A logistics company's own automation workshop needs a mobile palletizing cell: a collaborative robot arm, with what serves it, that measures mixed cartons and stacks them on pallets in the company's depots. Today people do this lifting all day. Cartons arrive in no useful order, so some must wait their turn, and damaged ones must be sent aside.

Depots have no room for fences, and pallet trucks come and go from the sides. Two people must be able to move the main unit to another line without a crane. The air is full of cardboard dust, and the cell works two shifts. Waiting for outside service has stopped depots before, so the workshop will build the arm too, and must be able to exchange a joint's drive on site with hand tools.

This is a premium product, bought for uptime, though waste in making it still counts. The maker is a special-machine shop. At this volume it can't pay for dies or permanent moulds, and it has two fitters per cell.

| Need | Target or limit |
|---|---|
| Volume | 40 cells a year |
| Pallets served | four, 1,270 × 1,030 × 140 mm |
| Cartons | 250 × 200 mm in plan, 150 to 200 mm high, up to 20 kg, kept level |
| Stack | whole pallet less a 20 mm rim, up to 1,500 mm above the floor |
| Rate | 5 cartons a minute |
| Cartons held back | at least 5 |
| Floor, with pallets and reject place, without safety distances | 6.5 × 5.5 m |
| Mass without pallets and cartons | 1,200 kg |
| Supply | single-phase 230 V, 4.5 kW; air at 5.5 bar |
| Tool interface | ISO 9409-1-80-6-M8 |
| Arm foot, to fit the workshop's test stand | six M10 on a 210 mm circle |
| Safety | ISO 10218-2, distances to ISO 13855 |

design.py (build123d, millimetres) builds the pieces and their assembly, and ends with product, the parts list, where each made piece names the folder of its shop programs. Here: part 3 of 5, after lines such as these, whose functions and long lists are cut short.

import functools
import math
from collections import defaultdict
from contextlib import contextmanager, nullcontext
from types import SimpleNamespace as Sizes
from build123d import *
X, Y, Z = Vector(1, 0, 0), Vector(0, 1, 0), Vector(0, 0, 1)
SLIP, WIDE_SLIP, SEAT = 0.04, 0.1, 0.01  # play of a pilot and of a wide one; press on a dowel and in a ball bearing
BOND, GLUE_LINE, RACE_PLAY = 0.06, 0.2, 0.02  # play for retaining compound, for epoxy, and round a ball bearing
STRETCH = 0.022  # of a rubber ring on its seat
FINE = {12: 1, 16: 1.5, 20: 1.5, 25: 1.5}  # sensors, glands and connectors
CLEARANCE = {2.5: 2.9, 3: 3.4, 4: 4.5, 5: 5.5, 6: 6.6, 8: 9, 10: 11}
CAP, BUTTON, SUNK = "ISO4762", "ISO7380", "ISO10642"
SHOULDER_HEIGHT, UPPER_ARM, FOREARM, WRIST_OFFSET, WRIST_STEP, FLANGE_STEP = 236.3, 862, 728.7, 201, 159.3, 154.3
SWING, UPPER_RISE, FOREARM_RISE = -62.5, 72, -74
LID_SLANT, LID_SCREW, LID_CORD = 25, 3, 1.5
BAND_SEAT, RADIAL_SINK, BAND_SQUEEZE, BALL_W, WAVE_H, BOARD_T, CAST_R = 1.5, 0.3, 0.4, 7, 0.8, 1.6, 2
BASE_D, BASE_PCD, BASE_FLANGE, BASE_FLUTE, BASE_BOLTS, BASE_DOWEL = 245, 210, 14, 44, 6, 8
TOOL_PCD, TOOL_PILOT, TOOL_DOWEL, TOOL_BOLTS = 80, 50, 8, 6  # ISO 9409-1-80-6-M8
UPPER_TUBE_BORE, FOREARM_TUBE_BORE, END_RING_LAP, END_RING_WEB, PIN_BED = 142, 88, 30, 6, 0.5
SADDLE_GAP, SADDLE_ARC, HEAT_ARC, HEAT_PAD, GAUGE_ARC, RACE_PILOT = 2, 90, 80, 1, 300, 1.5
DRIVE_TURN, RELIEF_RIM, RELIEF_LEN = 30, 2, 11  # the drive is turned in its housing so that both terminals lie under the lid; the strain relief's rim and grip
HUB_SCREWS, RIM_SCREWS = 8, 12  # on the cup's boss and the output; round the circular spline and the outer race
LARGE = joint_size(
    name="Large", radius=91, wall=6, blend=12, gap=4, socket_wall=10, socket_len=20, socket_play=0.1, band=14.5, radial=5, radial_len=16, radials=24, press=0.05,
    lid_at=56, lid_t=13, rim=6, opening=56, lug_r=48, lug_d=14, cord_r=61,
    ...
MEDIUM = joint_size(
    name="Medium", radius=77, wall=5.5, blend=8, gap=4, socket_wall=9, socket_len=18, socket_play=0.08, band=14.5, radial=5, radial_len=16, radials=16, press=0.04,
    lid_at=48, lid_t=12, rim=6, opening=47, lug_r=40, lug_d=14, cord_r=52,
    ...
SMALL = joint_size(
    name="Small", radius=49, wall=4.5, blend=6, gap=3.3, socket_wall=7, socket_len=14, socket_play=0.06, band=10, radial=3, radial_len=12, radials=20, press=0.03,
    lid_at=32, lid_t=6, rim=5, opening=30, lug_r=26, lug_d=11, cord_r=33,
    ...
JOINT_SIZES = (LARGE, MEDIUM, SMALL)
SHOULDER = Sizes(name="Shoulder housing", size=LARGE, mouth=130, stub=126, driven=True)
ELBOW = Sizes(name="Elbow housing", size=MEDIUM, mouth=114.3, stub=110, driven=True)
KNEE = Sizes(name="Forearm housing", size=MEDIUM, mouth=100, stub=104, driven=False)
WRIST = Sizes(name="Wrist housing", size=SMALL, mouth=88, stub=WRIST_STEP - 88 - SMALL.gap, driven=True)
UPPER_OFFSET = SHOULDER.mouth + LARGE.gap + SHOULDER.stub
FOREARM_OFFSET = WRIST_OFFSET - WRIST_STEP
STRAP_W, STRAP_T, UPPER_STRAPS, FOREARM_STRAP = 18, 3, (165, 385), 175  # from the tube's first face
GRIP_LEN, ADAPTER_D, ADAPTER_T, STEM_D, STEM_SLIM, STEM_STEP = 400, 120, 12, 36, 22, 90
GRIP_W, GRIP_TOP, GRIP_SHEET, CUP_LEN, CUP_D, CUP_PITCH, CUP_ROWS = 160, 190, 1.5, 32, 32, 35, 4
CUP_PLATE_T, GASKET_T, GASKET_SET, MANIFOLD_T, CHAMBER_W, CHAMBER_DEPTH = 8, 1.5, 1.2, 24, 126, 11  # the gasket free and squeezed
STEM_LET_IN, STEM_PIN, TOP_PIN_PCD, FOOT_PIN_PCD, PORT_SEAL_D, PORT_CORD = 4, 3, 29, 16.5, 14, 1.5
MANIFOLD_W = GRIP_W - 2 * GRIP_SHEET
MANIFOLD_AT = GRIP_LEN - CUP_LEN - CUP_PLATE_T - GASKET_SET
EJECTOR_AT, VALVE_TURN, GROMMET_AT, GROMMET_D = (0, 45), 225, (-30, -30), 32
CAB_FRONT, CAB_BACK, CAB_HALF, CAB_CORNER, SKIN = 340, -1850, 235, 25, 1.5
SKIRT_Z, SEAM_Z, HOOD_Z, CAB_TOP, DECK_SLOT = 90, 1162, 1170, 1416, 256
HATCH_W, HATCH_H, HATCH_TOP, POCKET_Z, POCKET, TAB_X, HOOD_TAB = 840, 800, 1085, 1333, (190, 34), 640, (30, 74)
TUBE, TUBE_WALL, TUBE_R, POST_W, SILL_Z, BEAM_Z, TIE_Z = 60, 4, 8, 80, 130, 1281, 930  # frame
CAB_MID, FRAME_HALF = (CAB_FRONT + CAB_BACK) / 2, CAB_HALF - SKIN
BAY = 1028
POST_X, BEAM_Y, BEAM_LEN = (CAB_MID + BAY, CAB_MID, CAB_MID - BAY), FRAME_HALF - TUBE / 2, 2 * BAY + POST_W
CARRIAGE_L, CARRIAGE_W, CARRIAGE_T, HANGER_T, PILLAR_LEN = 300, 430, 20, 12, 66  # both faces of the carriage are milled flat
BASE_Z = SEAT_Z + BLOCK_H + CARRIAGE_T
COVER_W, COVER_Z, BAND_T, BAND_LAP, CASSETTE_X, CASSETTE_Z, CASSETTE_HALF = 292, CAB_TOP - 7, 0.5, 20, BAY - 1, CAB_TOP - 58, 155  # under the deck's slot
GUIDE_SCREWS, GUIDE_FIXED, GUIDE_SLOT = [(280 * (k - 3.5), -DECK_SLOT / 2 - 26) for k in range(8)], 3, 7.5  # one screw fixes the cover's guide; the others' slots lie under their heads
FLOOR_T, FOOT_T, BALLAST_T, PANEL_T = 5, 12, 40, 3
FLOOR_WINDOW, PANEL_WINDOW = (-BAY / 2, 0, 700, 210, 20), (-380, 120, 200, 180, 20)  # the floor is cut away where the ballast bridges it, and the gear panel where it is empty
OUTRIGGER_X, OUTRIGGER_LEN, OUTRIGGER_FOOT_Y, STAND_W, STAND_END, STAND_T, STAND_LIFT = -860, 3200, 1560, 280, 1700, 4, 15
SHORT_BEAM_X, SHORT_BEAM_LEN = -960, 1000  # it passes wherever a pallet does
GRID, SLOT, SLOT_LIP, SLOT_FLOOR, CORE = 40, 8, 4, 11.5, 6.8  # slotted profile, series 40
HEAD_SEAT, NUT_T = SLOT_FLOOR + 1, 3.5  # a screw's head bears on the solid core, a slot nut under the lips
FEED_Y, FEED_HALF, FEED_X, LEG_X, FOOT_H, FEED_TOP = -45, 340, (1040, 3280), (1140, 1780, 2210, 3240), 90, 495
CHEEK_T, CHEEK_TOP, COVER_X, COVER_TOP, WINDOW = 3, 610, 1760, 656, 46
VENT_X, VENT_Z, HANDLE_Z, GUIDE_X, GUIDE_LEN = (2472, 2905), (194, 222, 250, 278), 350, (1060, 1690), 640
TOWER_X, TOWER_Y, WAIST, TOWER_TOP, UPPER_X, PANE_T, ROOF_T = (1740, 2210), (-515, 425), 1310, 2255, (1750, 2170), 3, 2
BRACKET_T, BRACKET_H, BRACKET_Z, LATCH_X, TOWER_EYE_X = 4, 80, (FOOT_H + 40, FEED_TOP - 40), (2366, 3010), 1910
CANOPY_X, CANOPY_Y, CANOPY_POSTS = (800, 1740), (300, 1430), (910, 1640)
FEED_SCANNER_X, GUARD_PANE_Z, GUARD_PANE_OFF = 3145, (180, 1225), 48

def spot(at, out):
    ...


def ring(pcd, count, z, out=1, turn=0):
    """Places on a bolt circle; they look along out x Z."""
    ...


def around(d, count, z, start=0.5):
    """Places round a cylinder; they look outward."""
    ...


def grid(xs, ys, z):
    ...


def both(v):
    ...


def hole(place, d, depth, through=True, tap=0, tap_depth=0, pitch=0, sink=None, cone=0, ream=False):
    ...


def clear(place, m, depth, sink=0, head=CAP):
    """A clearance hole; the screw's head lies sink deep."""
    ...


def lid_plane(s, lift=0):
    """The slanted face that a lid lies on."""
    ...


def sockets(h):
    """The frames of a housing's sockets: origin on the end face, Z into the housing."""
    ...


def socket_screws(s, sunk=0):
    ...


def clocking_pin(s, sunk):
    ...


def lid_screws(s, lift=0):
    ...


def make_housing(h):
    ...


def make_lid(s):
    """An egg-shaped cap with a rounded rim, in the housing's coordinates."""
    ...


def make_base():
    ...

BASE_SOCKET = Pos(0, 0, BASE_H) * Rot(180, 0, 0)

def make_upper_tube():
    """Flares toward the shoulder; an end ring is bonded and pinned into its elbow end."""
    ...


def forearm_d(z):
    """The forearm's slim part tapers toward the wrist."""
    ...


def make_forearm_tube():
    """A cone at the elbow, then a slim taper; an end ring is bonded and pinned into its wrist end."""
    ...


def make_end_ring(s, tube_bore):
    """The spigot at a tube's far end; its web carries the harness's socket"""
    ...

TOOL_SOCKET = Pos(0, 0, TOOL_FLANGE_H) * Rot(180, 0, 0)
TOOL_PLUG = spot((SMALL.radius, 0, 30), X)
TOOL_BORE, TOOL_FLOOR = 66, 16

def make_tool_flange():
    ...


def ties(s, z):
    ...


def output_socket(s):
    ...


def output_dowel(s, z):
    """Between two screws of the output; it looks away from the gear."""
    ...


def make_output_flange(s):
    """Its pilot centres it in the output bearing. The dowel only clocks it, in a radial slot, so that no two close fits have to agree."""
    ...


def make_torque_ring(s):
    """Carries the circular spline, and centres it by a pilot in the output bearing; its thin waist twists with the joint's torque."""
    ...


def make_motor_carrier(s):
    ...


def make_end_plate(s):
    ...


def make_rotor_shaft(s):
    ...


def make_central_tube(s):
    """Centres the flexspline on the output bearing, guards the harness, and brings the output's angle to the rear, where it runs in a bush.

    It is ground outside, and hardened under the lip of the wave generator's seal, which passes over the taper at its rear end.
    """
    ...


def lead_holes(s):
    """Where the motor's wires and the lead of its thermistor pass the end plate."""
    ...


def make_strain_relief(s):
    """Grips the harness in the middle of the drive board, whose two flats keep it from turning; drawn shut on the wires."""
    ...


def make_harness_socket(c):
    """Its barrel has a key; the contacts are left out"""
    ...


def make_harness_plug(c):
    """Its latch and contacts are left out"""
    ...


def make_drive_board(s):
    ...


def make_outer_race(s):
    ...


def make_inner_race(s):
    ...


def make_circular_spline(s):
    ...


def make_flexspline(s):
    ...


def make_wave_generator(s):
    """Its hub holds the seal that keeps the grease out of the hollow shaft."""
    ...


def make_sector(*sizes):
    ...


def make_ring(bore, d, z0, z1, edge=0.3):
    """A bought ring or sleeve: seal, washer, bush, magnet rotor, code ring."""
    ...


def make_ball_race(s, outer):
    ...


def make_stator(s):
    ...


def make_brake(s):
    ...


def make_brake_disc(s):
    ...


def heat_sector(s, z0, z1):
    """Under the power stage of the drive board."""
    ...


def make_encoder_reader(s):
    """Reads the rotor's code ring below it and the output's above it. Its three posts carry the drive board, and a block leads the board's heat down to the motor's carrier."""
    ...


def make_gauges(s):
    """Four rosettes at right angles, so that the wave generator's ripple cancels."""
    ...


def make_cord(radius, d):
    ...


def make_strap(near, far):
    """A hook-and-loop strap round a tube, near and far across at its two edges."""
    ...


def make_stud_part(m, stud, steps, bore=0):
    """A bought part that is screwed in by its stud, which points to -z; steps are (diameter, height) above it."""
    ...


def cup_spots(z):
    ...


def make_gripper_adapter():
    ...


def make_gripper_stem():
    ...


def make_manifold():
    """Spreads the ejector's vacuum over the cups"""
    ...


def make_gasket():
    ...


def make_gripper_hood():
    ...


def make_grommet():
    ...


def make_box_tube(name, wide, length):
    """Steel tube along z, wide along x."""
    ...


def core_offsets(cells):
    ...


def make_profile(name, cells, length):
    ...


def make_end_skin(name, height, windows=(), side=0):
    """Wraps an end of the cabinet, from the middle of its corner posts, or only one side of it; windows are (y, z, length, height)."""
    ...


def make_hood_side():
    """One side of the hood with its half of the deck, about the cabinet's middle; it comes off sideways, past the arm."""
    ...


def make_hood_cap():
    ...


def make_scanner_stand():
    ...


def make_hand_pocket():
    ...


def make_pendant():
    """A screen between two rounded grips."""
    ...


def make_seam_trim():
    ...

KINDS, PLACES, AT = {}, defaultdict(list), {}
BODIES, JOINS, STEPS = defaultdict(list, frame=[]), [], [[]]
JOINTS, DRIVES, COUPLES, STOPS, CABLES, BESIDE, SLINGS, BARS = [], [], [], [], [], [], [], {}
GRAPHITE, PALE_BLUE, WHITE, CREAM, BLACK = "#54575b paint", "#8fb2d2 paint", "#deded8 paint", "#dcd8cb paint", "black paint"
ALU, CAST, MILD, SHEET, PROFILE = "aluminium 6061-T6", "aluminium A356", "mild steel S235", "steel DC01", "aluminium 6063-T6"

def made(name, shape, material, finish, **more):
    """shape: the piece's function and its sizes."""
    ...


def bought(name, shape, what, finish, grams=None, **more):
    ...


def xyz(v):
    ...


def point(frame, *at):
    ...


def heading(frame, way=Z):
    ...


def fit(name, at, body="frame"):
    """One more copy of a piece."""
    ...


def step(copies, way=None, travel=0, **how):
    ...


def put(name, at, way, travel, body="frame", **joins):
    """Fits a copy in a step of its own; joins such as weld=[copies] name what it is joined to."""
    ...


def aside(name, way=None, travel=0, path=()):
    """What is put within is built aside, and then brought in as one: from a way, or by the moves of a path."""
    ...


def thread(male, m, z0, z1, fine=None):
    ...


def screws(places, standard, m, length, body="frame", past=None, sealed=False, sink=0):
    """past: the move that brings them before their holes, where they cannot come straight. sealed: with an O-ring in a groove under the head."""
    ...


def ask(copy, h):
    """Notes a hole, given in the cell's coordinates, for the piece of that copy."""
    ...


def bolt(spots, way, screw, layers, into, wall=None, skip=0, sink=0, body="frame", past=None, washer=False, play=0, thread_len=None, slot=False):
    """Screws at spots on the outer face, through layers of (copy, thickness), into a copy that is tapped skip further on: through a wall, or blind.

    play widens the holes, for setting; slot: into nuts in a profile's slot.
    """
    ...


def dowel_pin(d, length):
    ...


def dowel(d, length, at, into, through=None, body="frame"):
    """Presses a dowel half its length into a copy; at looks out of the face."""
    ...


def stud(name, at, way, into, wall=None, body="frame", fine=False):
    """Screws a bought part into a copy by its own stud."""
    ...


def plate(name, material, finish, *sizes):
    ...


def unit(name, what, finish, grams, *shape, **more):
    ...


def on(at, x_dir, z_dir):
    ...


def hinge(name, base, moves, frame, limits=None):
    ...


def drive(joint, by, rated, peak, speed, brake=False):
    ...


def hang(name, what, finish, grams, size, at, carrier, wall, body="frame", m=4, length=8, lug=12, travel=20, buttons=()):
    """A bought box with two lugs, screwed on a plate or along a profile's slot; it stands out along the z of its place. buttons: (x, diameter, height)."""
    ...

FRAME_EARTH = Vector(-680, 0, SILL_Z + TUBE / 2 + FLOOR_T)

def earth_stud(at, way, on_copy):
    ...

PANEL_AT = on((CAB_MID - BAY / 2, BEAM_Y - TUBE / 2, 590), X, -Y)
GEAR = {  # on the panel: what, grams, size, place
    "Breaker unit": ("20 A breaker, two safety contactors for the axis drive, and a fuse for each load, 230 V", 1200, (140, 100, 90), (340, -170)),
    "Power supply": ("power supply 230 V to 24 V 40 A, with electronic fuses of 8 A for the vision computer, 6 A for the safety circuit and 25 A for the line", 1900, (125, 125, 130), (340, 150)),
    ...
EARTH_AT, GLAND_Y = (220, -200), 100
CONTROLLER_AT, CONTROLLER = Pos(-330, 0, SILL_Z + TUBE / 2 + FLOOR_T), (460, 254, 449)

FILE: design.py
def fit_cabinet_gear(f):
    caster = bought("Levelling caster", (make_stud_part, 12, FOOT_T, ((44, 8), (70, 30), (84, 66), (60, SILL_Z - TUBE / 2 - FOOT_T))), "levelling caster 80, M12 stud, 500 kg", "#d8d4c4 paint", 1300)
    for foot in f.feet:
        stud(caster, AT[foot].position, -Z, foot, FOOT_T)
    floor, x = SILL_Z + TUBE / 2 + FLOOR_T, CAB_MID - BAY / 2
    plate("Ballast", MILD, BLACK, 900, 280, BALLAST_T, 10)
    weights = [put("Ballast", Pos(x, 0, floor + k * BALLAST_T), -Y, 450) for k in range(2)]
    bolt(grid((x - 380, x + 380), [0], floor + 2 * BALLAST_T), Z, (CAP, 10, 100), [(w, BALLAST_T) for w in weights[::-1]], f.floor, FLOOR_T)
    bought("Gland", (make_stud_part, 16, 8, ((21, 7), (19, 25)), 5.2), "cable gland M16 for 5 to 8", "black plastic", 8)
    for side in both(1):
        stud("Gland", FRAME_EARTH + Y * side * GLAND_Y, Z, f.floor, FLOOR_T, fine=True)
    hang("Arm controller", "robot controller 230 V, giving 48 V 52 A and 105 A for 2 s, with current limit set to 48 A, electronic fuse, safeguard and emergency stop inputs, and brake chopper", "#b9bcc0 paint", 12000, CONTROLLER, CONTROLLER_AT, f.floor, FLOOR_T, m=6, length=12, lug=20)
    STEPS[-1][-2].update({"from": xyz(-Y), "travel": 450})
    panel = fit(plate("Gear panel", "galvanised steel DX51D", "zinc steel", BAY + 40, 560, PANEL_T, 2, (PANEL_WINDOW,)), PANEL_AT)
    step([panel], path=[[0, -30, 0], [-1200, 0, 0]])
    for post, dx in ((CAB_MID, BAY / 2), (POST_X[2], -BAY / 2)):
        bolt([point(PANEL_AT, dx, y, PANEL_T) for y in both(240)], -Y, (CAP, 6, 16), [(panel, PANEL_T)], f.posts[post, 1], TUBE_WALL)
    for name, (what, grams, size, at) in GEAR.items():
        hang(name, what, "#9a9da1 plastic", grams, size, PANEL_AT * Pos(*at, PANEL_T), panel, PANEL_T, length=12)
    stud(bought("Earth stud", (make_stud_part, 6, 12, ((11, 4), (6, 16))), "earth stud M6, with nut and toothed washer", "brass", 8), point(PANEL_AT, *EARTH_AT, PANEL_T), -Y, panel, PANEL_T)


SCANNER_AT = [Pos(OUTRIGGER_X, 0, 0) * Rot(0, 0, turn) * Pos(0, -STAND_END, 0) for turn in (0, 180)]
SCANNER = (55, 75, SILL_Z - TUBE / 2 + STAND_T)


END_SCANNER_AT = {end: Pos(CAB_MID, 0, 0) * Rot(0, 0, 90 * end) * Pos(0, CAB_MID - CAB_FRONT - 75, SKIRT_Z + 5) for end in both(1)}
FEED_SCANNER_AT = {side: Pos(FEED_SCANNER_X, FEED_Y, 0) * Rot(0, 0, 90 + 90 * side) * Pos(0, -FEED_HALF - SKIN - SCANNER[1], SKIRT_Z + 5) for side in both(1)}  # they watch the lanes beside the infeed


def put_scanner(at, way):
    """It looks along the -y of its place."""
    what = "safety laser scanner 24 V, 190 degrees, two channels"
    unit("Scanner", what, "#e8b414 plastic", 1900, (((-62, -70, 0), (62, 75, 52)), ((-62, -70, 92), (62, 75, 142)), ((-62, 35, 52), (62, 75, 92))), (),
         (((-44, -52, 141), (44, 57, 142)), ((-12, -70, 0), (12, -62, 18))), tuple(((62, y, 24), -X, 8, 2) for y in (-34, -22, 22, 40)), 14)  # top panel, notch and lamps
    bought("Scanner window", (make_ring, 0, 100, 52, 92, 0), what, "black plastic", 100)
    step([scanner := fit("Scanner", at), fit("Scanner window", at * Pos(0, -17, 0))], way, 50)
    return scanner


def hang_scanner(at, sheet):
    """Screwed on a skin or skirt from behind."""
    scanner = put_scanner(at, heading(at, -Y))
    bolt([point(at, x, SCANNER[1] + SKIN, 115) for x in both(35)], heading(at, Y), (CAP, 6, 12), [(sheet, SKIN)], scanner)


def fit_outrigger(f):
    """A beam under the cabinet, between the pallets: it steadies the cabinet and carries a scanner at each end."""
    under = SILL_Z - TUBE / 2
    with aside("outrigger beam", -Y, 100):
        beam = put(made("Outrigger", (make_box_tube, "Outrigger", POST_W, OUTRIGGER_LEN), MILD, BLACK), on((OUTRIGGER_X, -OUTRIGGER_LEN / 2, under - TUBE / 2), X, Y), -Y, 100)
        # Its feet are wound down to the floor for work, and up to roll the cabinet; the stands hang clear of the floor
        foot = bought("Outrigger foot", (make_stud_part, 10, 35, ((19, 6), (10, 24), (24, 30), (60, under - TUBE))), "levelling foot 60, M10, with lock nut", "stainless steel", 170)
        for y in both(OUTRIGGER_FOOT_Y):
            stud(foot, (OUTRIGGER_X, y, under - TUBE), -Z, beam, TUBE_WALL)
    with aside("short beam", -Y, 100):  # it stays on when the outrigger comes off, and keeps the rolling cabinet from tipping over
        short = put(made("Short beam", (make_box_tube, "Short beam", POST_W, SHORT_BEAM_LEN), MILD, BLACK), on((SHORT_BEAM_X, -SHORT_BEAM_LEN / 2, under - TUBE / 2), X, Y), -Y, 100)
    for side in both(1):
        for x, copy in ((OUTRIGGER_X, beam), (SHORT_BEAM_X, short)):
            spots = grid((x - 18, x + 18), [side * BEAM_Y], under + TUBE_WALL)
            for at in spots:  # the screws drop in through the sill's top
                ask(f.sills[side], hole(spot(Vector(at) + Z * (TUBE - TUBE_WALL), Z), 14, TUBE_WALL))
            bolt(spots, Z, (CAP, 8, 16), [(f.sills[side], TUBE_WALL)], copy, TUBE_WALL, past=Z * TUBE)
    made("Scanner stand", (make_scanner_stand,), MILD, BLACK)
    for at in SCANNER_AT:
        stand = put("Scanner stand", at, heading(at, -Y), 200)
        bolt([point(at, 0, y, under + STAND_T) for y in (175, 220)], Z, (CAP, 8, 16), [(stand, STAND_T)], beam, TUBE_WALL)
        scanner = put_scanner(place := at * Pos(*SCANNER), Z)
        bolt([point(place, x, 0, -STAND_T) for x in (0, 40)], -Z, (CAP, 6, 16), [(stand, STAND_T)], scanner)


INLET_Y, INLET_Z, SPARE_Y, BREAKER_AT, RESISTOR_Z = (-100, 158), 340, -164, Vector(CAB_FRONT, 10, 392), 1100
STOP_Z, SWITCH_Z, AIR_Z, SCANNER_LEAD_Z, CHECK_Y, PENDANT_Y = 1050, 900, 310, 215, 130, -130  # on the rear skin
PENDANT_AT, PENDANT = Pos(-1690, 215, CAB_TOP), (220, 110, 56)
MAGNET_AT, MAGNET_D, MAGNET_T = grid(both(60), [-15], 0), 32, 7  # in the pendant's back
SKIN_EARTH = {1: Vector(CAB_FRONT - SKIN, INLET_Y[0], 420), -1: Vector(CAB_BACK + SKIN, 60, 820)}


def stop_button(at, carrier, wall=None):
    return hang("Stop button", "emergency stop button in its box, two channels", "#e8b414 plastic", 160, (70, 70, 60), at, carrier, wall, buttons=((0, 40, 20),))

def fit_skins(f):
    high, low_screws = SEAM_Z - SKIRT_Z, (220, 660, 1120)
    ends = {1: Pos(POST_X[0], 0, 0), -1: Pos(POST_X[2], 0, 0) * Rot(0, 0, 180)}
    ports = tuple((y, z - SKIRT_Z, d, d) for y, z, d in (*((y, INLET_Z, 26) for y in (*INLET_Y, SPARE_Y)), (BREAKER_AT.Y, BREAKER_AT.Z, 40), (0, SCANNER_LEAD_Z, 16)))
    skins = {}
    rear = tuple((-y, z - SKIRT_Z, d, d) for y, z, d in (*((y, STOP_Z, 20) for y in (0, CHECK_Y, PENDANT_Y)), (0, SWITCH_Z, 32), (0, AIR_Z, 16), (0, SCANNER_LEAD_Z, 16)))
    for end, name, windows in ((1, "Front skin", ports), (-1, "Rear skin", rear)):
        with aside(name.lower(), X * end, 100):
            skins[end] = put(made(name, (make_end_skin, name, high, windows), SHEET, WHITE), ends[end] * Pos(0, 0, SKIRT_Z), X * end, 100)
            earth_stud(SKIN_EARTH[end], -X * end, skins[end])
            hang_scanner(END_SCANNER_AT[end], skins[end])
            if end > 0:
                at = on((CAB_FRONT - SKIN, 0, RESISTOR_Z), Y, -X)
                resistor = put(unit("Braking resistor", "braking resistor 100 ohm 60 W in its metal case, with thermal switch", "aluminium", 380, (((-55, -30, 0), (55, 30, 22)),)), at, -X, 20)
                bolt([point(at, *q) for q in grid(both(41), both(19), -SKIN)], X, (BUTTON, 4, 8), [(skins[end], SKIN)], resistor)
        for side in both(1):
            bolt([(POST_X[1 - end] + 18 * end, side * CAB_HALF, z) for z in low_screws], Y * side, (BUTTON, 4, 8), [(skins[end], SKIN)], f.posts[POST_X[1 - end], side], TUBE_WALL)
    hatch_y = HATCH_TOP - HATCH_H / 2 - SKIRT_Z - high / 2
    plate("Side skin", SHEET, WHITE, BAY - 1, high - 12, SKIN, 2, ((0, hatch_y - 6, HATCH_W - 60, HATCH_H - 60, 10),))
    plate("Hatch", SHEET, WHITE, HATCH_W, HATCH_H, SKIN, 6, tuple((HATCH_W / 2 - 90, HATCH_H / 2 - 45 - 12 * k, 100, 6, 3) for k in range(6)))
    plate("Hood tab", MILD, WHITE, *HOOD_TAB, BRACKET_T, 4)
    tabs = defaultdict(list)
    for side in both(1):
        for a, b, tab_x in zip(POST_X, POST_X[1:], (CAB_MID + TAB_X, CAB_MID - TAB_X)):
            at = on(((a + b) / 2, side * FRAME_HALF, SKIRT_Z + 6 + high / 2), -X * side, Y * side)
            with aside(f"side skin {len(PLACES['Side skin']) + 1}", Y * side, 50):  # its tab takes a screw of the hood's lower edge
                skin = put("Side skin", at, Y * side, 50)
                tabs[side].append(put("Hood tab", on((tab_x, side * FRAME_HALF, HOOD_Z), X, -Y * side), -Y * side, 20, weld=[skin]))
            for x, dx in ((a, -18), (b, 18)):
                bolt([(x + dx, side * CAB_HALF, z) for z in low_screws[::2]], Y * side, (BUTTON, 4, 8), [(skin, SKIN)], f.posts[x, side], TUBE_WALL)
            at = at * Pos(0, hatch_y - 6, SKIN)
            hatch = put("Hatch", at, Y * side, 50)
            bolt([point(at, *q) for q in grid(both(HATCH_W / 2 - 15), both(HATCH_H / 2 - 15), SKIN)], Y * side, (BUTTON, 4, 8), [(hatch, SKIN)], skin, SKIN)
    for y, name, what in zip(INLET_Y, ("Mains inlet", "Line socket"), ("mains entry 230 V 20 A with cord grip and terminals", "socket for the conveyor's power, air and signals")):
        hang(name, what, "black plastic", 90, (34, 34, 30), on((CAB_FRONT, y, INLET_Z), Z, X), skins[1], SKIN, lug=8)
    hang("Port cover", "blanking cover of a spare port", "black plastic", 12, (34, 34, 6), on((CAB_FRONT, SPARE_Y, INLET_Z), Z, X), skins[1], SKIN, lug=8)
    hang("Leakage breaker", "residual current breaker 230 V 25 A 30 mA in its box, with cord grips", "white plastic", 420, (108, 116, 40), on(BREAKER_AT, Z, X), skins[1], SKIN, lug=8)
    stop_button(on((CAB_BACK, 0, STOP_Z), Y, -X), skins[-1], SKIN)
    hang("Check button", "lit push button 24 V in its box: the pallet places are clear", "#b9bcc0 plastic", 130, (70, 70, 50), on((CAB_BACK, CHECK_Y, STOP_Z), Z, -X), skins[-1], SKIN,
         buttons=((0, 29, 10),))
    hang("Pendant socket", "socket for the pendant's cable, 24 V", "black plastic", 60, (34, 34, 30), on((CAB_BACK, PENDANT_Y, STOP_Z), Z, -X), skins[-1], SKIN, lug=8)
    hang("Main switch", "lockable rotary main switch 230 V 25 A in its box, with cord grips", "#e8b414 plastic", 300, (80, 100, 75), on((CAB_BACK, 0, SWITCH_Z), Y, -X), skins[-1], SKIN)
    hang("Air inlet", "bulkhead air coupling for tube 8", "nickel", 70, (26, 26, 35), on((CAB_BACK, 0, AIR_Z), Y, -X), skins[-1], SKIN, lug=8)
    put(bought("Seam trim", (make_seam_trim,), "rubber edge trim 8 x 3", "black rubber", 170), Pos(CAB_MID, 0, SEAM_Z), Z, 300, glue=skins.values())
    made("Hood cap", (make_hood_cap,), SHEET, WHITE), made("Hood side", (make_hood_side,), SHEET, WHITE)

    def fasten(copy, side, xs):
        for x, dx in xs:
            for z, into in ((HOOD_Z + 25, f.posts[x, side]), (BEAM_Z, f.beams[side])):
                bolt([(x + dx, side * CAB_HALF, z)], Y * side, (BUTTON, 4, 8), [(copy, SKIN)], into, TUBE_WALL)

    for end, halves in ((1, (("Hood front", -1), ("Hood front far", 1))), (-1, (("Hood rear", 0),))):
        with aside(halves[0][0].lower(), X * end, 100):
            windows = ((0, POCKET_Z - HOOD_Z, *POCKET),) if end > 0 else ()
            walls = [put(made(name, (make_end_skin, name, CAB_TOP - SKIN - HOOD_Z, windows, side), SHEET, WHITE), ends[end] * Pos(0, 0, HOOD_Z), Z, 20) for name, side in halves]
            cap, wall = put("Hood cap", ends[end] * Pos(0, 0, CAB_TOP - SKIN), Z, 20, weld=walls), walls[0]
            if end > 0:  # a plate joins the two halves from behind
                mid = (HOOD_Z + CAB_TOP) / 2 - 2
                joiner = put(plate("Hood joiner", SHEET, WHITE, 400, 226, PANEL_T, 4, ((0, POCKET_Z - mid, POCKET[0] + 36, POCKET[1] + 6, 4),)), on((CAB_FRONT - SKIN, 0, mid), -Y, -X), -X, 20)
                pocket = put(bought("Hand pocket", (make_hand_pocket,), "recessed grip 226 x 46", "black plastic", 50), at := on((CAB_FRONT, 0, POCKET_Z), Y, X), X, 30)
                for copy, side, more in zip(walls, both(1), ((), ((10, 1277), (10, 1389)))):
                    bolt([(CAB_FRONT, side * y, z) for y, z in ((10, HOOD_Z + 20), (180, HOOD_Z + 20), *more)], X, (BUTTON, 3, 8), [(copy, SKIN)], joiner, PANEL_T)
                    bolt([point(at, side * (POCKET[0] / 2 + 9), 0, 2)], X, (BUTTON, 4, 8), [(pocket, 2)], copy, SKIN)
            else:  # the plate behind the handle
                backing = put(plate("Handle backing", MILD, WHITE, 410, 2 * (35 - SKIN), FLOOR_T), on((CAB_BACK + SKIN, 0, CAB_TOP - 35), Y, X), X, 20, weld=[wall, cap])
                unit("Push handle", "push handle 430, tube 32", "black plastic", 600, tuple(((x - 15, -15, 0), (x + 15, 15, 150)) for x in both(170)), (((-215, 0, 150), X, 32, 430),))
                handle = put("Push handle", at := on((CAB_BACK, 0, CAB_TOP - 35), Y, -X), -X, 20)
                bolt([point(at, x, 0, -SKIN - FLOOR_T) for x in both(170)], X, (CAP, 8, 25), [(backing, FLOOR_T), (wall, SKIN)], handle)
        for side in both(1):
            fasten(walls[-(side > 0)], side, [(POST_X[1 - end], 18 * end)])
    half, edge, under = CASSETTE_X - 5, -DECK_SLOT / 2, CAB_TOP - SKIN
    unit("Cover guide", "plastic guide channel 32 x 11 for a roll-up cover, cut to length", "black plastic", 520, (((-half, edge - 32, under - 11), (half, edge, under)),), (),
         (((-half, -COVER_W / 2 - 2, COVER_Z - 1.5), (half, edge, COVER_Z + SKIN + 1)),), material="HDPE")
    for side in both(1):
        with aside(f"hood side {1 + (side > 0)}", Y * side, 150):
            hood = put("Hood side", at := Pos(CAB_MID, 0, 0) * Rot(0, 0, 90 + 90 * side), Z, 20)
            guide = put("Cover guide", at, -Z, 20)
            bolt([point(at, x, y, CAB_TOP) for x, y in GUIDE_SCREWS], Z, (BUTTON, 4, 12), [(hood, SKIN)], guide, 11)
        fasten(hood, side, zip(POST_X, (-18, 0, 18)))
        for tab in tabs[side]:
            bolt([(AT[tab].position.X, side * CAB_HALF, HOOD_Z + 25)], Y * side, (BUTTON, 4, 8), [(hood, SKIN)], tab, BRACKET_T)
    with aside("pendant", Z, 20):
        pendant = put(bought("Pendant", (make_pendant,), "teach pendant 24 V with screen, enabling switch and stop button", "#3a3a3c plastic", 900), PENDANT_AT, Z, 20)
        bought("Pendant magnet", (make_ring, 0, MAGNET_D, 0, MAGNET_T), f"ferrite pot magnet {MAGNET_D}x{MAGNET_T}, 80 N", "zinc steel", 29)
        for at in MAGNET_AT:
            put("Pendant magnet", PENDANT_AT * Pos(at), -Z, 10, glue=[pendant], magnet=[hood])


# ---------------------------------------------------------------- arm
ARM = Pos(0, 0, BASE_Z + SHOULDER_HEIGHT) * Rot(0, 0, SWING)  # x forward, y along the J2 axis
UPPER = ARM * Rot(0, -UPPER_RISE, 0) * Pos(0, -UPPER_OFFSET, 0)  # x along the link
FORE = UPPER * Pos(UPPER_ARM, UPPER_OFFSET - FOREARM_OFFSET, 0) * Rot(0, UPPER_RISE - FOREARM_RISE, 0)
HAND = FORE * Pos(FOREARM, -WRIST_STEP, 0) * Rot(0, FOREARM_RISE, 0)
TOOL = Pos(point(HAND, WRIST_STEP, 0, -FLANGE_STEP))
ELBOW_BEND = UPPER_RISE - FOREARM_RISE
AXES = [  # joint, housing, its frame (x to the stub, z to the lid), the body that it belongs to, the body that its output carries
    Sizes(name="base", housing=SHOULDER, at=ARM * on((0, 0, 0), -Y, Z), case="shoulder", out="carriage", outward=False, limits=(-360, 360)),
    Sizes(name="shoulder", housing=SHOULDER, at=UPPER * on((0, 0, 0), X, -Y), case="upper arm", out="shoulder", outward=False, limits=(-360, 360)),
    Sizes(name="elbow", housing=ELBOW, at=UPPER * on((UPPER_ARM, 0, 0), -X, -Y), case="upper arm", out="forearm", outward=True, limits=(ELBOW_BEND - 160, ELBOW_BEND + 160)),
    Sizes(name="wrist 1", housing=WRIST, at=FORE * on((FOREARM, 0, 0), -X, Y), case="forearm", out="wrist 1", outward=True, limits=(-360, 360)),
    Sizes(name="wrist 2", housing=WRIST, at=HAND * on((0, 0, 0), Y, -X), case="wrist 1", out="wrist 2", outward=True, limits=(-360, 360)),
    Sizes(name="wrist 3", housing=WRIST, at=HAND * on((WRIST_STEP, 0, 0), -X, Z), case="wrist 2", out="tool", outward=True, limits=(-360, 360)),
]
KNEE_AT, FUSE_Z = FORE * on((0, 0, 0), X, Y), (-55, -15)
BASE_AT = Pos(0, 0, BASE_Z) * Rot(0, 0, SWING - 90)
FLANGE_AT = AXES[5].at * Pos(0, 0, -FLANGE_STEP)
for a in AXES:
    a.frame, a.stub = a.at * Pos(0, 0, -a.housing.mouth), a.at * sockets(a.housing)[0]
    a.drive = a.frame * Rot(0, 0, DRIVE_TURN)
for a, socket in zip(AXES, (BASE_AT * BASE_SOCKET, AXES[0].stub, KNEE_AT * sockets(KNEE)[1], AXES[4].stub, AXES[5].stub, FLANGE_AT * TOOL_SOCKET)):
    a.socket, a.turned = socket, socket * output_socket(a.housing.size).inverse()  # the socket that the output enters, and the frame as the output stands


def output_port(a):
    """The seat of the connector in a joint's output flange."""
    return a.turned * spot((0, 0, a.housing.size.z_race - a.housing.size.floor), -Z)


def ring_port(s, socket):
    """The same in the end ring that enters a socket."""
    return socket * Pos(0, 0, END_RING_WEB / 2 - s.gap)


def name_joint_pieces(s):
    n, g = s.name, s.grams
    gear = f"strain wave reducer set size {s.gear}, {s.ratio}:1"
    bearing = f"crossed roller bearing {s.tube_d}x{s.bearing_d}x{s.bearing_w}, sealed, with mounting holes and pilot bore"
    motor, brake = f"frameless servo motor {s.stator_d}x{s.stator_len}, 48 V {s.watts} W, with a thermistor in its winding", f"spring-applied brake {s.brake_nm} N m, 48 V"
    ball, encoder = f"thin-section ball bearing {s.ball_bore}x{s.ball_d}x{BALL_W}, sealed", f"dual magnetic encoder {s.code_d}, 3.3 V, 20 bit absolute, on an aluminium carrier"
    made(f"{n} output flange", (make_output_flange, s), "aluminium 7075-T6", "aluminium")
    made(f"{n} torque ring", (make_torque_ring, s), "alloy steel 42CrMo4", "blackened steel")
    made(f"{n} motor carrier", (make_motor_carrier, s), ALU, "aluminium")
    made(f"{n} end plate", (make_end_plate, s), ALU, "aluminium")
    made(f"{n} rotor shaft", (make_rotor_shaft, s), "alloy steel 42CrMo4", "steel")
    made(f"{n} central tube", (make_central_tube, s), "steel C45", "steel")
    made(f"{n} lid", (make_lid, s), "PA12", PALE_BLUE)
    made(s.board, (make_drive_board, s), "FR4", "green")
    bought(f"{n} outer race", (make_outer_race, s), bearing, "steel", g["outer"])
    bought(f"{n} inner race", (make_inner_race, s), bearing, "steel", g["inner"])
    bought(f"{n} circular spline", (make_circular_spline, s), gear, "blackened steel", g["spline"])
    bought(f"{n} flexspline", (make_flexspline, s), gear, "steel", g["cup"])
    bought(f"{n} wave generator", (make_wave_generator, s), gear, "steel", g["wave"])
    bought(f"{n} stator", (make_stator, s), motor, "copper", g["stator"])
    bought(f"{n} rotor", (make_ring, s.ball_bore + 4, s.rotor_d, s.z_motor + 4, s.z_plate - 4), motor, "nickel", g["rotor"])
    bought(f"{n} ball bearing outer", (make_ball_race, s, True), ball, "steel", g["ball"] * 1.4)
    bought(f"{n} ball bearing inner", (make_ball_race, s, False), ball, "steel", g["ball"] * 0.6)
    # Preloads both ball bearings; drawn flat, at its working height
    bought(f"{n} wave washer", (make_ring, s.ball_bore + 5, s.ball_d - 0.3, 0, WAVE_H, 0), f"wave washer for a {s.ball_d} bearing, 2 high when free", "steel", 2, material="spring steel")
    bought(f"{n} lead grommet", (make_ring, s.phase_d + 0.2, round(s.lead_d * (1 + 1.5 * STRETCH), 1), -BALL_W - 2, 0, 0), f"sleeve grommet for a {s.lead_d} hole", "black rubber", material="silicone")
    way = CLEARANCE[s.tie_screw]
    bought(f"{n} lead sleeve", (make_ring, round(way - 1.2, 1), way - GLUE_LINE, s.z_spline - s.back_t, s.z_brake, 0), f"insulating sleeve bush for a {way} hole, cut to length", "white plastic", material="PA6")
    bought(f"{n} shaft seal", (make_ring, s.ball_bore + SEAT, s.ball_d - 4 + SLIP, 0, s.seal_w), f"shaft seal {s.ball_bore}x{s.ball_d - 4}x{s.seal_w}", "black rubber", 3, material="rubber NBR")
    bought(f"{n} tube seal", (make_ring, s.tube_d - RACE_PLAY, s.tube_seal_d + SLIP, 0, s.seal_w), f"shaft seal {s.tube_d}x{s.tube_seal_d}x{s.seal_w}", "black rubber", 3, material="rubber NBR")
    bought(f"{n} tube bush", (make_ring, s.tube_d + 2 * SLIP, s.tube_d + 3 + SLIP, s.z_reader - 0.5, s.z_reader + 2), f"dry plain bush {s.tube_d}x{s.tube_d + 3}", "white plastic", material="acetal (POM)")
    bought(f"{n} gap filler", (make_sector, s.gear_d, s.gear_d + 2 * SADDLE_GAP, s.z_gear, s.z_plate, 180, SADDLE_ARC), "thermal gap filler 3.5 W/m K, stays soft, poured against a slip film so that the drive slides out", "#d9a0a8 rubber", material="silicone")
    bought(f"{n} heat pad", (make_sector, *heat_sector(s, s.z_board - HEAT_PAD, s.z_board)), "insulating thermal pad 5 W/m K, self-adhesive", "#d9a0a8 rubber", material="silicone")
    bought(f"{s.connector.name} grip", (make_strain_relief, s), f"split strain relief grommet for three wires and a {s.board_hole} hole with two flats", "black rubber", material="TPU")
    bought(f"{n} brake", (make_brake, s), brake, "blackened steel", g["brake"])
    bought(f"{n} brake disc", (make_brake_disc, s), brake, "steel", g["disc"])
    bought(f"{n} encoder reader", (make_encoder_reader, s), encoder, "aluminium", round(s.board_pcd ** 2 / 110))
    bought(f"{n} rotor code ring", (make_ring, s.nose_d + s.press + BOND, s.code_d, s.z_ring, s.z_reader - 1), f"magnetic code ring {s.code_d}, for the rotor", "black plastic", 12)
    bought(f"{n} output code ring", (make_ring, s.tube_d - 1, s.code_d, s.z_reader + 2.5, s.z_reader + 5.5), f"magnetic code ring {s.code_d}, absolute", "black plastic", 15)
    bought(f"{n} strain gauges", (make_gauges, s), f"strain gauge bridge 350 ohm, four rosettes on a foil band, size {s.gear}", "#c8862a plastic", material="PET", flexible=True)
    bought(f"{n} gap ring", (make_ring, round((s.stub_d - 2 * BAND_SEAT) * (1 - STRETCH), 1), s.stub_d + 1, -s.gap - BAND_SQUEEZE, s.band, 0.5), f"flat sealing ring {s.stub_d}", "black rubber", None, material="rubber NBR")
    bought(f"{n} lid cord", (make_cord, s.cord_r, LID_CORD), f"ORING {2 * s.cord_r - LID_CORD}x{LID_CORD}", "black rubber")


def fit_clocking_pin(s, socket, spigot, body):
    at = socket * clocking_pin(s, RADIAL_SINK + 2 * s.floor)
    put(dowel_pin(s.dowel, 2 * s.floor), at, heading(at), 2 * s.floor + 2, body, press=[spigot])


def fit_connector(s, at, body):
    """The socket grips the wires behind it. The plug's lead is long enough to be joined and parted with the coupling drawn apart."""
    c, pitch = s.connector, FINE[s.connector.thread]
    what = f"keyed push-pull connector pair M{c.thread}, two poles of 48 V {c.amps} A and three for data, crimped, with cable grips"
    socket = fit(bought(f"{c.name} socket", (make_harness_socket, c), what, "black plastic", c.grams, threads=[thread(True, c.thread, 0, -c.stud, pitch)]), at, body)
    step([socket, fit(bought(f"{c.name} plug", (make_harness_plug, c), what, "black plastic", c.grams), at, body)], heading(at), c.length)


def fit_lid(s, at, body):
    seat = at * lid_plane(s).location
    put(f"{s.name} lid cord", seat * Pos(0, 0, 0.4 * LID_CORD), heading(seat), 10, body)
    put(f"{s.name} lid", at, heading(seat), 15, body)
    screws([at * q for q in lid_screws(s, 3)], BUTTON, LID_SCREW, 10, body, sealed=True)


def fit_joint(a, way, travel):
    """Builds a joint's drive aside, screws it into its housing, and brings the whole joint to the arm."""
    h, s, J, T = a.housing, a.housing.size, a.drive, a.turned
    n, rotor, up = s.name, f"{a.name} rotor", heading(a.frame)
    circle = lambda pcd, count, z, out=1, turn=0, frame=J: [frame * at for at in ring(pcd, count, z, out, turn)]
    with aside(f"{a.name} joint", way, travel):
        a.copy = put(made(h.name, (make_housing, h), CAST, GRAPHITE), a.at, up, 20, a.case)
        with aside(f"{a.name} drive", -up, s.z_board + 10):
            races = lambda z: (fit(f"{n} ball bearing outer", J * Pos(0, 0, z), a.case), fit(f"{n} ball bearing inner", J * Pos(0, 0, z), rotor))
            carrier = put(f"{n} motor carrier", J, up, 10, a.case)
            put(f"{n} shaft seal", J * Pos(0, 0, s.z_seal), up, s.stator_len + 20, a.case, press=[carrier])
            stator = put(f"{n} stator", J, up, s.stator_len + 5, a.case, glue=[carrier])
            with aside(f"{a.name} rotor", up, s.z_plate - s.z_spline + 5):  # each press on the shaft bears on its other end, never through a bearing
                shaft = put(f"{n} rotor shaft", J, up, 10, rotor)
                magnets = put(f"{n} rotor", J, -up, s.z_plate - s.z_spline, rotor, glue=[shaft])
                step(front := races(s.z_motor - BALL_W), -up, s.z_motor - s.z_spline)
                step(rear := races(s.z_plate), up, s.z_reader - s.z_plate)
            put(f"{n} wave washer", J * Pos(0, 0, s.z_plate + BALL_W), up, s.z_reader - s.z_plate, a.case)
            back = put(f"{n} end plate", J, up, s.z_reader - s.z_plate, a.case)
            for at in lead_holes(s):
                put(f"{n} lead grommet", J * at, up, BALL_W + 4, a.case, press=[back])
            brake, disc = fit(f"{n} brake", J, a.case), fit(f"{n} brake disc", J, rotor)
            step([brake, disc], up, s.brake_len + 5)
            screws(circle(s.brake_pcd, 3, s.z_ring - 1 - s.brake_screw, turn=60), CAP, s.brake_screw, s.brake_screw_len, a.case)
            JOINS.extend([[front[0], carrier, "glue"], [front[1], shaft, "press"], [rear[1], shaft, "press"], [disc, shaft, "press"]])
            wave = put(f"{n} wave generator", J, -up, s.spline_w + 5, rotor, press=[shaft])
            put(f"{n} tube seal", J * Pos(0, 0, s.z_spline + 0.5 - s.seal_w), -up, s.seal_w + 5, rotor, press=[wave])
            spline, cup = fit(f"{n} circular spline", J, a.case), fit(f"{n} flexspline", T, a.out)
            step([spline, cup], -up, s.spline_w + 10)
            sensor = put(f"{n} torque ring", J, -up, s.cup_len, a.case)
            step([gauges := fit(f"{n} strain gauges", J, a.case)], in_place="wound")
            JOINS.append([gauges, sensor, "glue"])
            screws([J * at for at in ties(s, s.z_brake)], CAP, s.tie_screw, s.tie_len, a.case)
            put(f"{n} lead sleeve", J * ring(s.gear_pcd, 1, 0, turn=s.sensor_turn)[0], up, s.tie_len + 10, a.case, glue=[back])
            put(f"{n} rotor code ring", J, up, 10, rotor, glue=[shaft])
            with aside(f"{a.name} bearing", -up, 10):  # the dowel is pressed in while the inner race lies on the anvil
                outer, inner = fit(f"{n} outer race", J, a.case), fit(f"{n} inner race", T, a.out)
                step([outer, inner], -up, 10)
                put(dowel_pin(s.dowel, 2 * s.floor), T * output_dowel(s, s.z_race + s.floor - 0.5), -up, 2 * s.floor, a.out, press=[inner])
            tube = put(f"{n} central tube", J, -up, s.z_board, a.out, glue=[inner])
            screws(circle(s.boss_pcd, HUB_SCREWS, s.z_web, -1, frame=T), CAP, s.boss_screw, s.boss_len, a.out)
            reader = put(f"{n} encoder reader", J, up, 15, a.case)
            put(f"{n} tube bush", J, up, 10, a.case, press=[reader])
            put(f"{n} output code ring", J, up, 12, a.out, glue=[tube])
            put(f"{n} heat pad", J, up, 5, a.case, glue=[reader])
            board = put(s.board, J * Pos(0, 0, s.z_board), up, 10, a.case)
            screws(circle(s.board_pcd, 3, s.z_board + BOARD_T), CAP, s.board_screw, 20, a.case)
        screws(circle(s.ring_pcd, RIM_SCREWS, s.z_race + s.ring_screw + 0.5, -1), CAP, s.ring_screw, s.ring_len, a.case)
        with aside(f"{a.name} output", -up, 15):
            fit_clocking_pin(s, a.socket, put(f"{n} output flange", T, -up, 15, a.out), a.out)
        screws(circle(s.out_pcd, HUB_SCREWS, s.z_race - s.floor, -1, frame=T), CAP, s.out_screw, s.out_len, a.out)
        step([filler := fit(f"{n} gap filler", a.frame, a.case)], in_place="poured")
        JOINS.append([filler, a.copy, "glue"])
        fit_connector(s, output_port(a), a.out)  # its wires go up the central tube, and are gripped with 5 of slack for their twist
        put(f"{s.connector.name} grip", AT[board], up, RELIEF_LEN, a.case, press=[board])
    hinge(a.name, *((a.case, a.out) if a.outward else (a.out, a.case)), J, a.limits)
    hinge(rotor, a.case, rotor, J)
    COUPLES.append({"follows": rotor, "drive": a.name, "ratio": -s.ratio if a.outward else s.ratio, "between": [wave, cup], "unit": True})
    drive(a.name, (stator, magnets), s.rated, s.peak, s.speed, True)


def couple(s, socket, body, over):
    """The radial screws of a socket, and the rubber ring that hides them and seals the gap."""
    screws([socket * at for at in socket_screws(s, RADIAL_SINK)], SUNK, s.radial, s.radial_len, body)
    band = fit(f"{s.name} gap ring", socket, body)
    step([band], in_place="opened")
    JOINS.append([band, over, "press"])  # it is stretched over its seat


UPPER_TUBE_AT = AXES[1].stub * Rot(180, 0, 0)
FOREARM_TUBE_AT = KNEE_AT * sockets(KNEE)[0] * Rot(180, 0, 0)


def fit_tube(name, make, at, near, far, bore, far_socket, body):
    way = heading(at)
    with aside(name.lower(), way, near.socket_len + 10):
        tube = put(made(name, (make,), ALU, "aluminium"), at, way, 20, body)
        end = put(made(f"{far.name} end ring", (make_end_ring, far, bore), ALU, "aluminium"), far_socket, way, END_RING_LAP + 5, body, glue=[tube])
        wall = (far.stub_d - bore - 2) / 2
        for pin in around(far.stub_d, 2, -far.gap - END_RING_LAP / 2, 0):  # two dowels back up the bond; they bed in the wet epoxy in the ring's wide holes
            ask(tube, hole(far_socket * pin * Pos(0, 0, 0.5), wall - SEAT, wall + 1, ream=True))
            ask(end, hole(far_socket * pin * Pos(0, 0, -wall), wall + PIN_BED, 5))
            put(dowel_pin(round(wall), round(2 * wall)), far_socket * pin * Pos(0, 0, -2 * wall), heading(far_socket * pin), 2 * wall + 2, body, press=[tube])
        fit_clocking_pin(near, at * Rot(180, 0, 0), tube, body)
        fit_clocking_pin(far, far_socket, end, body)
        fit_connector(far, ring_port(far, far_socket), body)
    return tube


def fit_arm(carriage):
    for s in JOINT_SIZES:
        name_joint_pieces(s)
    j1, j2, j3, j4, j5, j6 = AXES
    for at in ring(BASE_PCD, 2, 0):
        dowel(BASE_DOWEL, 20, BASE_AT * at, carriage, CARRIAGE_T, "carriage")
    base = put(made("Arm base", (make_base,), ALU, "aluminium"), BASE_AT, Z, 50, "carriage")
    bolt([point(BASE_AT, *q.position) for q in ring(BASE_PCD, BASE_BOLTS, BASE_FLANGE, turn=30)], Z, (CAP, 10, 30), [(base, BASE_FLANGE)], carriage, CARRIAGE_T, body="carriage")
    fit_joint(j1, Z, 40)
    couple(LARGE, j1.socket, "carriage", base)
    fit_joint(j2, heading(j2.frame), 40)
    couple(LARGE, j2.socket, "shoulder", j1.copy)
    upper = fit_tube("Upper tube", make_upper_tube, UPPER_TUBE_AT, LARGE, MEDIUM, UPPER_TUBE_BORE, j3.stub, "upper arm")
    couple(LARGE, j2.stub, "upper arm", j2.copy)
    fit_joint(j3, heading(UPPER, X), 40)
    couple(MEDIUM, j3.stub, "upper arm", j3.copy)
    with aside("forearm elbow", heading(KNEE_AT), 40):
        knee = put(made(KNEE.name, (make_housing, KNEE), CAST, GRAPHITE), KNEE_AT, Z, 20, "forearm")
        inside = 2 * (MEDIUM.radius - MEDIUM.wall)  # the fuse ahead of the wrists' thinner wires
        holder = bought("Wrist fuse", (make_sector, inside - 32, inside, *FUSE_Z, 180, 24), "blade fuse 25 A 58 V in its in-line holder, with adhesive base", "black plastic", 20)
        put(holder, KNEE_AT, heading(KNEE_AT, X), 20, "forearm", glue=[knee])
    couple(MEDIUM, j3.socket, "forearm", knee)
    fore = fit_tube("Forearm tube", make_forearm_tube, FOREARM_TUBE_AT, MEDIUM, SMALL, FOREARM_TUBE_BORE, j4.stub, "forearm")
    couple(MEDIUM, KNEE_AT * sockets(KNEE)[0], "forearm", knee)
    fit_joint(j4, heading(FORE, X), 30)
    couple(SMALL, j4.stub, "forearm", j4.copy)
    for before, a in ((j4, j5), (j5, j6)):
        fit_joint(a, -heading(before.frame), 30)
        couple(SMALL, before.socket, a.case, a.copy)
    at = FLANGE_AT
    with aside("tool flange", -Z, 30):
        flange = put(made("Tool flange", (make_tool_flange,), ALU, "aluminium"), at, Z, 20, "tool")
        put(bought("Tool board", (make_ring, 0, TOOL_BORE - BOND, TOOL_FLOOR, TOOL_FLOOR + 6), "potted tool interface 48 V to 24 V 2 A, two inputs, two outputs", "black plastic", 40), at, Z, 60, "tool", glue=[flange])
        plug = at * TOOL_PLUG
        stud(bought("Tool socket", (make_stud_part, 12, 14, ((15, 4), (12, 14))), "socket M12, 8 pins, 24 V", "nickel", 15), plug.position, heading(plug), None, body="tool", fine=True)
    couple(SMALL, j6.socket, "tool", flange)
    for a in AXES:  # the lids go on last, once the harness is screwed down through their openings and tested
        fit_lid(a.housing.size, a.at, a.case)
    fit_lid(MEDIUM, KNEE_AT, "forearm")
    straps = [("Upper strap", MEDIUM.stub_d, MEDIUM.stub_d, UPPER_TUBE_AT, z, "upper arm", upper) for z in UPPER_STRAPS]
    for name, near, far, frame, z, body, tube in straps + [("Forearm strap", forearm_d(FOREARM_STRAP), forearm_d(FOREARM_STRAP + STRAP_W), FOREARM_TUBE_AT, FOREARM_STRAP, "forearm", fore)]:
        copy = fit(bought(name, (make_strap, near - SLIP, far - SLIP), f"hose strap for a {round(near)} tube", "black rubber", 40, material="rubber EPDM"), frame * Pos(0, 0, z), body)
        step([copy], in_place="wound")
        JOINS.append([copy, tube, "clamp"])  # its second loop, round the sleeve, is left out
    return flange, at


VALVE_AT = TOOL * Rot(0, 0, VALVE_TURN) * Pos(82, 0, -ADAPTER_T)
EJECTOR = (70, 36, 60)

def fit_gripper(flange, at):
    world = lambda spots: [point(TOOL, *q) for q in spots]
    with aside("gripper stem", -Z, 20):
        adapter = put(made("Gripper adapter", (make_gripper_adapter,), ALU, "aluminium"), at, Z, 20, "tool")
        put(dowel_pin(TOOL_DOWEL, 20), at * ring(TOOL_PCD, 1, 0.5 - ADAPTER_T, 1, 30)[0], Z, 25, "tool", press=[adapter])
        for q in ring(TOP_PIN_PCD, 2, STEM_LET_IN - ADAPTER_T, -1):
            dowel(STEM_PIN, 10, TOOL * q, adapter, body="tool")
        stem = put(made("Gripper stem", (make_gripper_stem,), ALU, "aluminium"), TOOL, -Z, 20, "tool")
        screws([TOOL], CAP, 10, 30, "tool")
    for q in ring(TOOL_PCD, TOOL_BOLTS, -ADAPTER_T, -1):
        ask(adapter, clear(at * q, 8, ADAPTER_T))
    screws([at * q for q in ring(TOOL_PCD, TOOL_BOLTS, -ADAPTER_T, -1)], CAP, 8, 25, "tool")
    valve = put(unit("Valve block", "two solenoid valves 24 V on a manifold: suck, open without current, and blow", "#3a3a3c plastic", 320, (((-32, -22, -68), (32, 22, 0)),), (), (), (), 3), VALVE_AT, -Z, 20, "tool")
    bolt([point(VALVE_AT, -28, y, ADAPTER_T) for y in both(9)], Z, (CAP, 3, 20), [(adapter, ADAPTER_T)], valve, body="tool")
    top, under, wall = MANIFOLD_T - MANIFOLD_AT, CUP_LEN - GRIP_LEN, MANIFOLD_T - CHAMBER_DEPTH
    with aside("gripper head", -Z, 170):
        manifold = put(made("Manifold", (make_manifold,), ALU, "aluminium"), TOOL, Z, 20, "tool")
        for q in ring(FOOT_PIN_PCD, 2, top - STEM_LET_IN):
            dowel(STEM_PIN, 10, TOOL * q, manifold, body="tool")
        seal = bought("Port seal", (make_cord, (PORT_SEAL_D - PORT_CORD) / 2, PORT_CORD), f"ORING {PORT_SEAL_D - 2 * PORT_CORD:g}x{PORT_CORD}", "black rubber")
        put(seal, TOOL * Pos(*EJECTOR_AT, top - 0.4 * PORT_CORD), Z, 10, "tool")
        hang("Ejector", "multi-stage vacuum ejector, 100 l/min at 5.5 bar, with non-return valve, silencer and vacuum switch", "#9a9da1 plastic", 250, EJECTOR, TOOL * Pos(*EJECTOR_AT, top), manifold, None, "tool", length=8, lug=8)
        hood = put(made("Gripper hood", (make_gripper_hood,), "aluminium 5052-H32", WHITE), TOOL, Z, 200, "tool")
        put(bought("Grommet", (make_grommet,), f"push-in grommet for a {GROMMET_D} hole", "black rubber", 4, material="rubber EPDM"), TOOL * Pos(*GROMMET_AT, -GRIP_TOP), Z, 15, "tool")
        tall = -GRIP_TOP + GRIP_SHEET / 2 - under
        plate("Gripper side", "aluminium 5052-H32", WHITE, MANIFOLD_W, tall, GRIP_SHEET, 1)
        for way in (-X, X, Y, -Y):
            wall_copy = hood if way == -X else put("Gripper side", TOOL * on(way * MANIFOLD_W / 2 + Z * (under + tall / 2), Z.cross(way), way), way, 20, "tool")
            bolt(world([way * GRIP_W / 2 + Z.cross(way) * u + Z * (top - 7) for u in both(55)]), way, (BUTTON, 3, 8), [(wall_copy, GRIP_SHEET)], manifold, body="tool")
    tie = bought("Stem strap", (make_ring, round(STEM_SLIM * (1 - STRETCH), 1), STEM_SLIM + 4, 0, 8, 0), f"hose strap 8 for a {STEM_SLIM} tube", "black rubber", material="rubber EPDM")
    step([copy := fit(tie, TOOL * Pos(0, 0, 14 - GRIP_TOP), "tool")], in_place="wound")
    JOINS.append([copy, stem, "clamp"])  # its loop round the air tubes is left out
    screws([TOOL * spot((0, 0, top - wall), -Z)], CAP, 10, 30, "tool", sealed=True)
    gasket = put(made("Gasket", (make_gasket,), "rubber NBR", "black rubber"), TOOL * Pos(0, 0, under + CUP_PLATE_T), -Z, 20, "tool")
    sole = put(plate("Cup plate", ALU, "aluminium", MANIFOLD_W, MANIFOLD_W, CUP_PLATE_T, 4), TOOL * Pos(0, 0, under), -Z, 20, "tool")
    edge = (MANIFOLD_W + CHAMBER_W) / 4
    bolt(world([q for q in grid((-edge, 0, edge), (-edge, 0, edge), under) if q[0] or q[1]]), -Z, (BUTTON, 4, 16), [(sole, CUP_PLATE_T), (gasket, GASKET_T)], manifold, skip=GASKET_SET - GASKET_T, body="tool")
    bellows = ((16, 6), (CUP_D - 4, 11), (20, 15), (CUP_D - 2, 21), (22, 26), (CUP_D, CUP_LEN))
    bought("Suction cup", (make_stud_part, 8, CUP_PLATE_T, bellows, 4), f"bellows suction cup {CUP_D}, M8, with sealing ring and check valve", "#1f4a35 rubber", 14)
    for q in world(cup_spots(under)):
        stud("Suction cup", q, -Z, sole, CUP_PLATE_T, "tool")


# ---------------------------------------------------------------- infeed, tower and buffer
def bar(name, cells, start, along, length, wide=None, way=Z):
    """A length of slotted profile; wide is the way of its longer side."""
    at = on(start, wide or (Z if along.Z == 0 else X), along)
    copy = put(made(name, (make_profile, name, cells, length), PROFILE, "aluminium"), at, way, 100)
    BARS[copy] = Sizes(cells=cells, length=length, at=at)
    return copy


def butt(copy, end, other, cores=None, between=(), past=None, cap=None):
    """Screws through the other profile into the cores at one end (0 or 1) of a copy. Their heads bear on the other's solid core, or on a cap; between: a sheet that is clamped too."""
    b, o = BARS[copy], BARS[other]
    way = heading(b.at) * (1 if end else -1)
    depth = GRID * (o.cells if abs(heading(o.at, X).dot(way)) > 0.5 else 1)
    layers = [*([cap] if cap else []), (other, depth), *between]
    spots = [point(b.at, c, 0, b.length * end) + way * sum(t for _, t in layers) for k, c in enumerate(core_offsets(b.cells)) if cores is None or k in cores]
    if cap:
        bolt(spots, way, (BUTTON, 8, depth + 20), layers, copy)
    else:
        bolt(spots, way, (CAP, 8, depth + 10), layers, copy, sink=HEAD_SEAT, past=past)


def stand(copy, core=0):
    b = BARS[copy]
    bought("Levelling foot", (make_stud_part, 8, 20, ((15, 6), (12, FOOT_H - 24), (22, FOOT_H - 14), (70, FOOT_H))), "levelling foot 70, M8", "stainless steel", 210)
    stud("Levelling foot", point(b.at, core_offsets(b.cells)[core], 0, 0), -Z, copy)


def photo_eye(sensor, at, carrier, wall=None):
    name, what = ("Photo eye", "retro-reflective photo-electric sensor 24 V") if sensor else ("Reflector", "reflector 40 x 22")
    hang(name, what, "white plastic", 25, (40, 18, 22), at, carrier, wall, lug=8)


# The stop buttons of the line: at the infeed's far end, on the tower and on the canopy
STOP_POST_AT = Vector(LEG_X[3] + GRID / 2, FEED_Y - FEED_HALF - SKIN - GRID, 1000)
STOP_TOWER_AT, STOP_CANOPY_AT = Vector(TOWER_X[0] + 150, TOWER_Y[1], WAIST - 1.5 * GRID), Vector(1150, CANOPY_Y[1], WAIST - 1.5 * GRID)
GUIDE_EYE_Y = FEED_Y - FEED_HALF + GRID - GUIDE_LEN + 70
CONTROL_AT = STOP_POST_AT - Z * 190  # outside the scanners' fields
PICK_EYE_AT = {side: Vector(GUIDE_X[0] + GRID / 2, FEED_Y + side * (FEED_HALF - 36), COVER_TOP + GRID / 2) for side in both(1)}
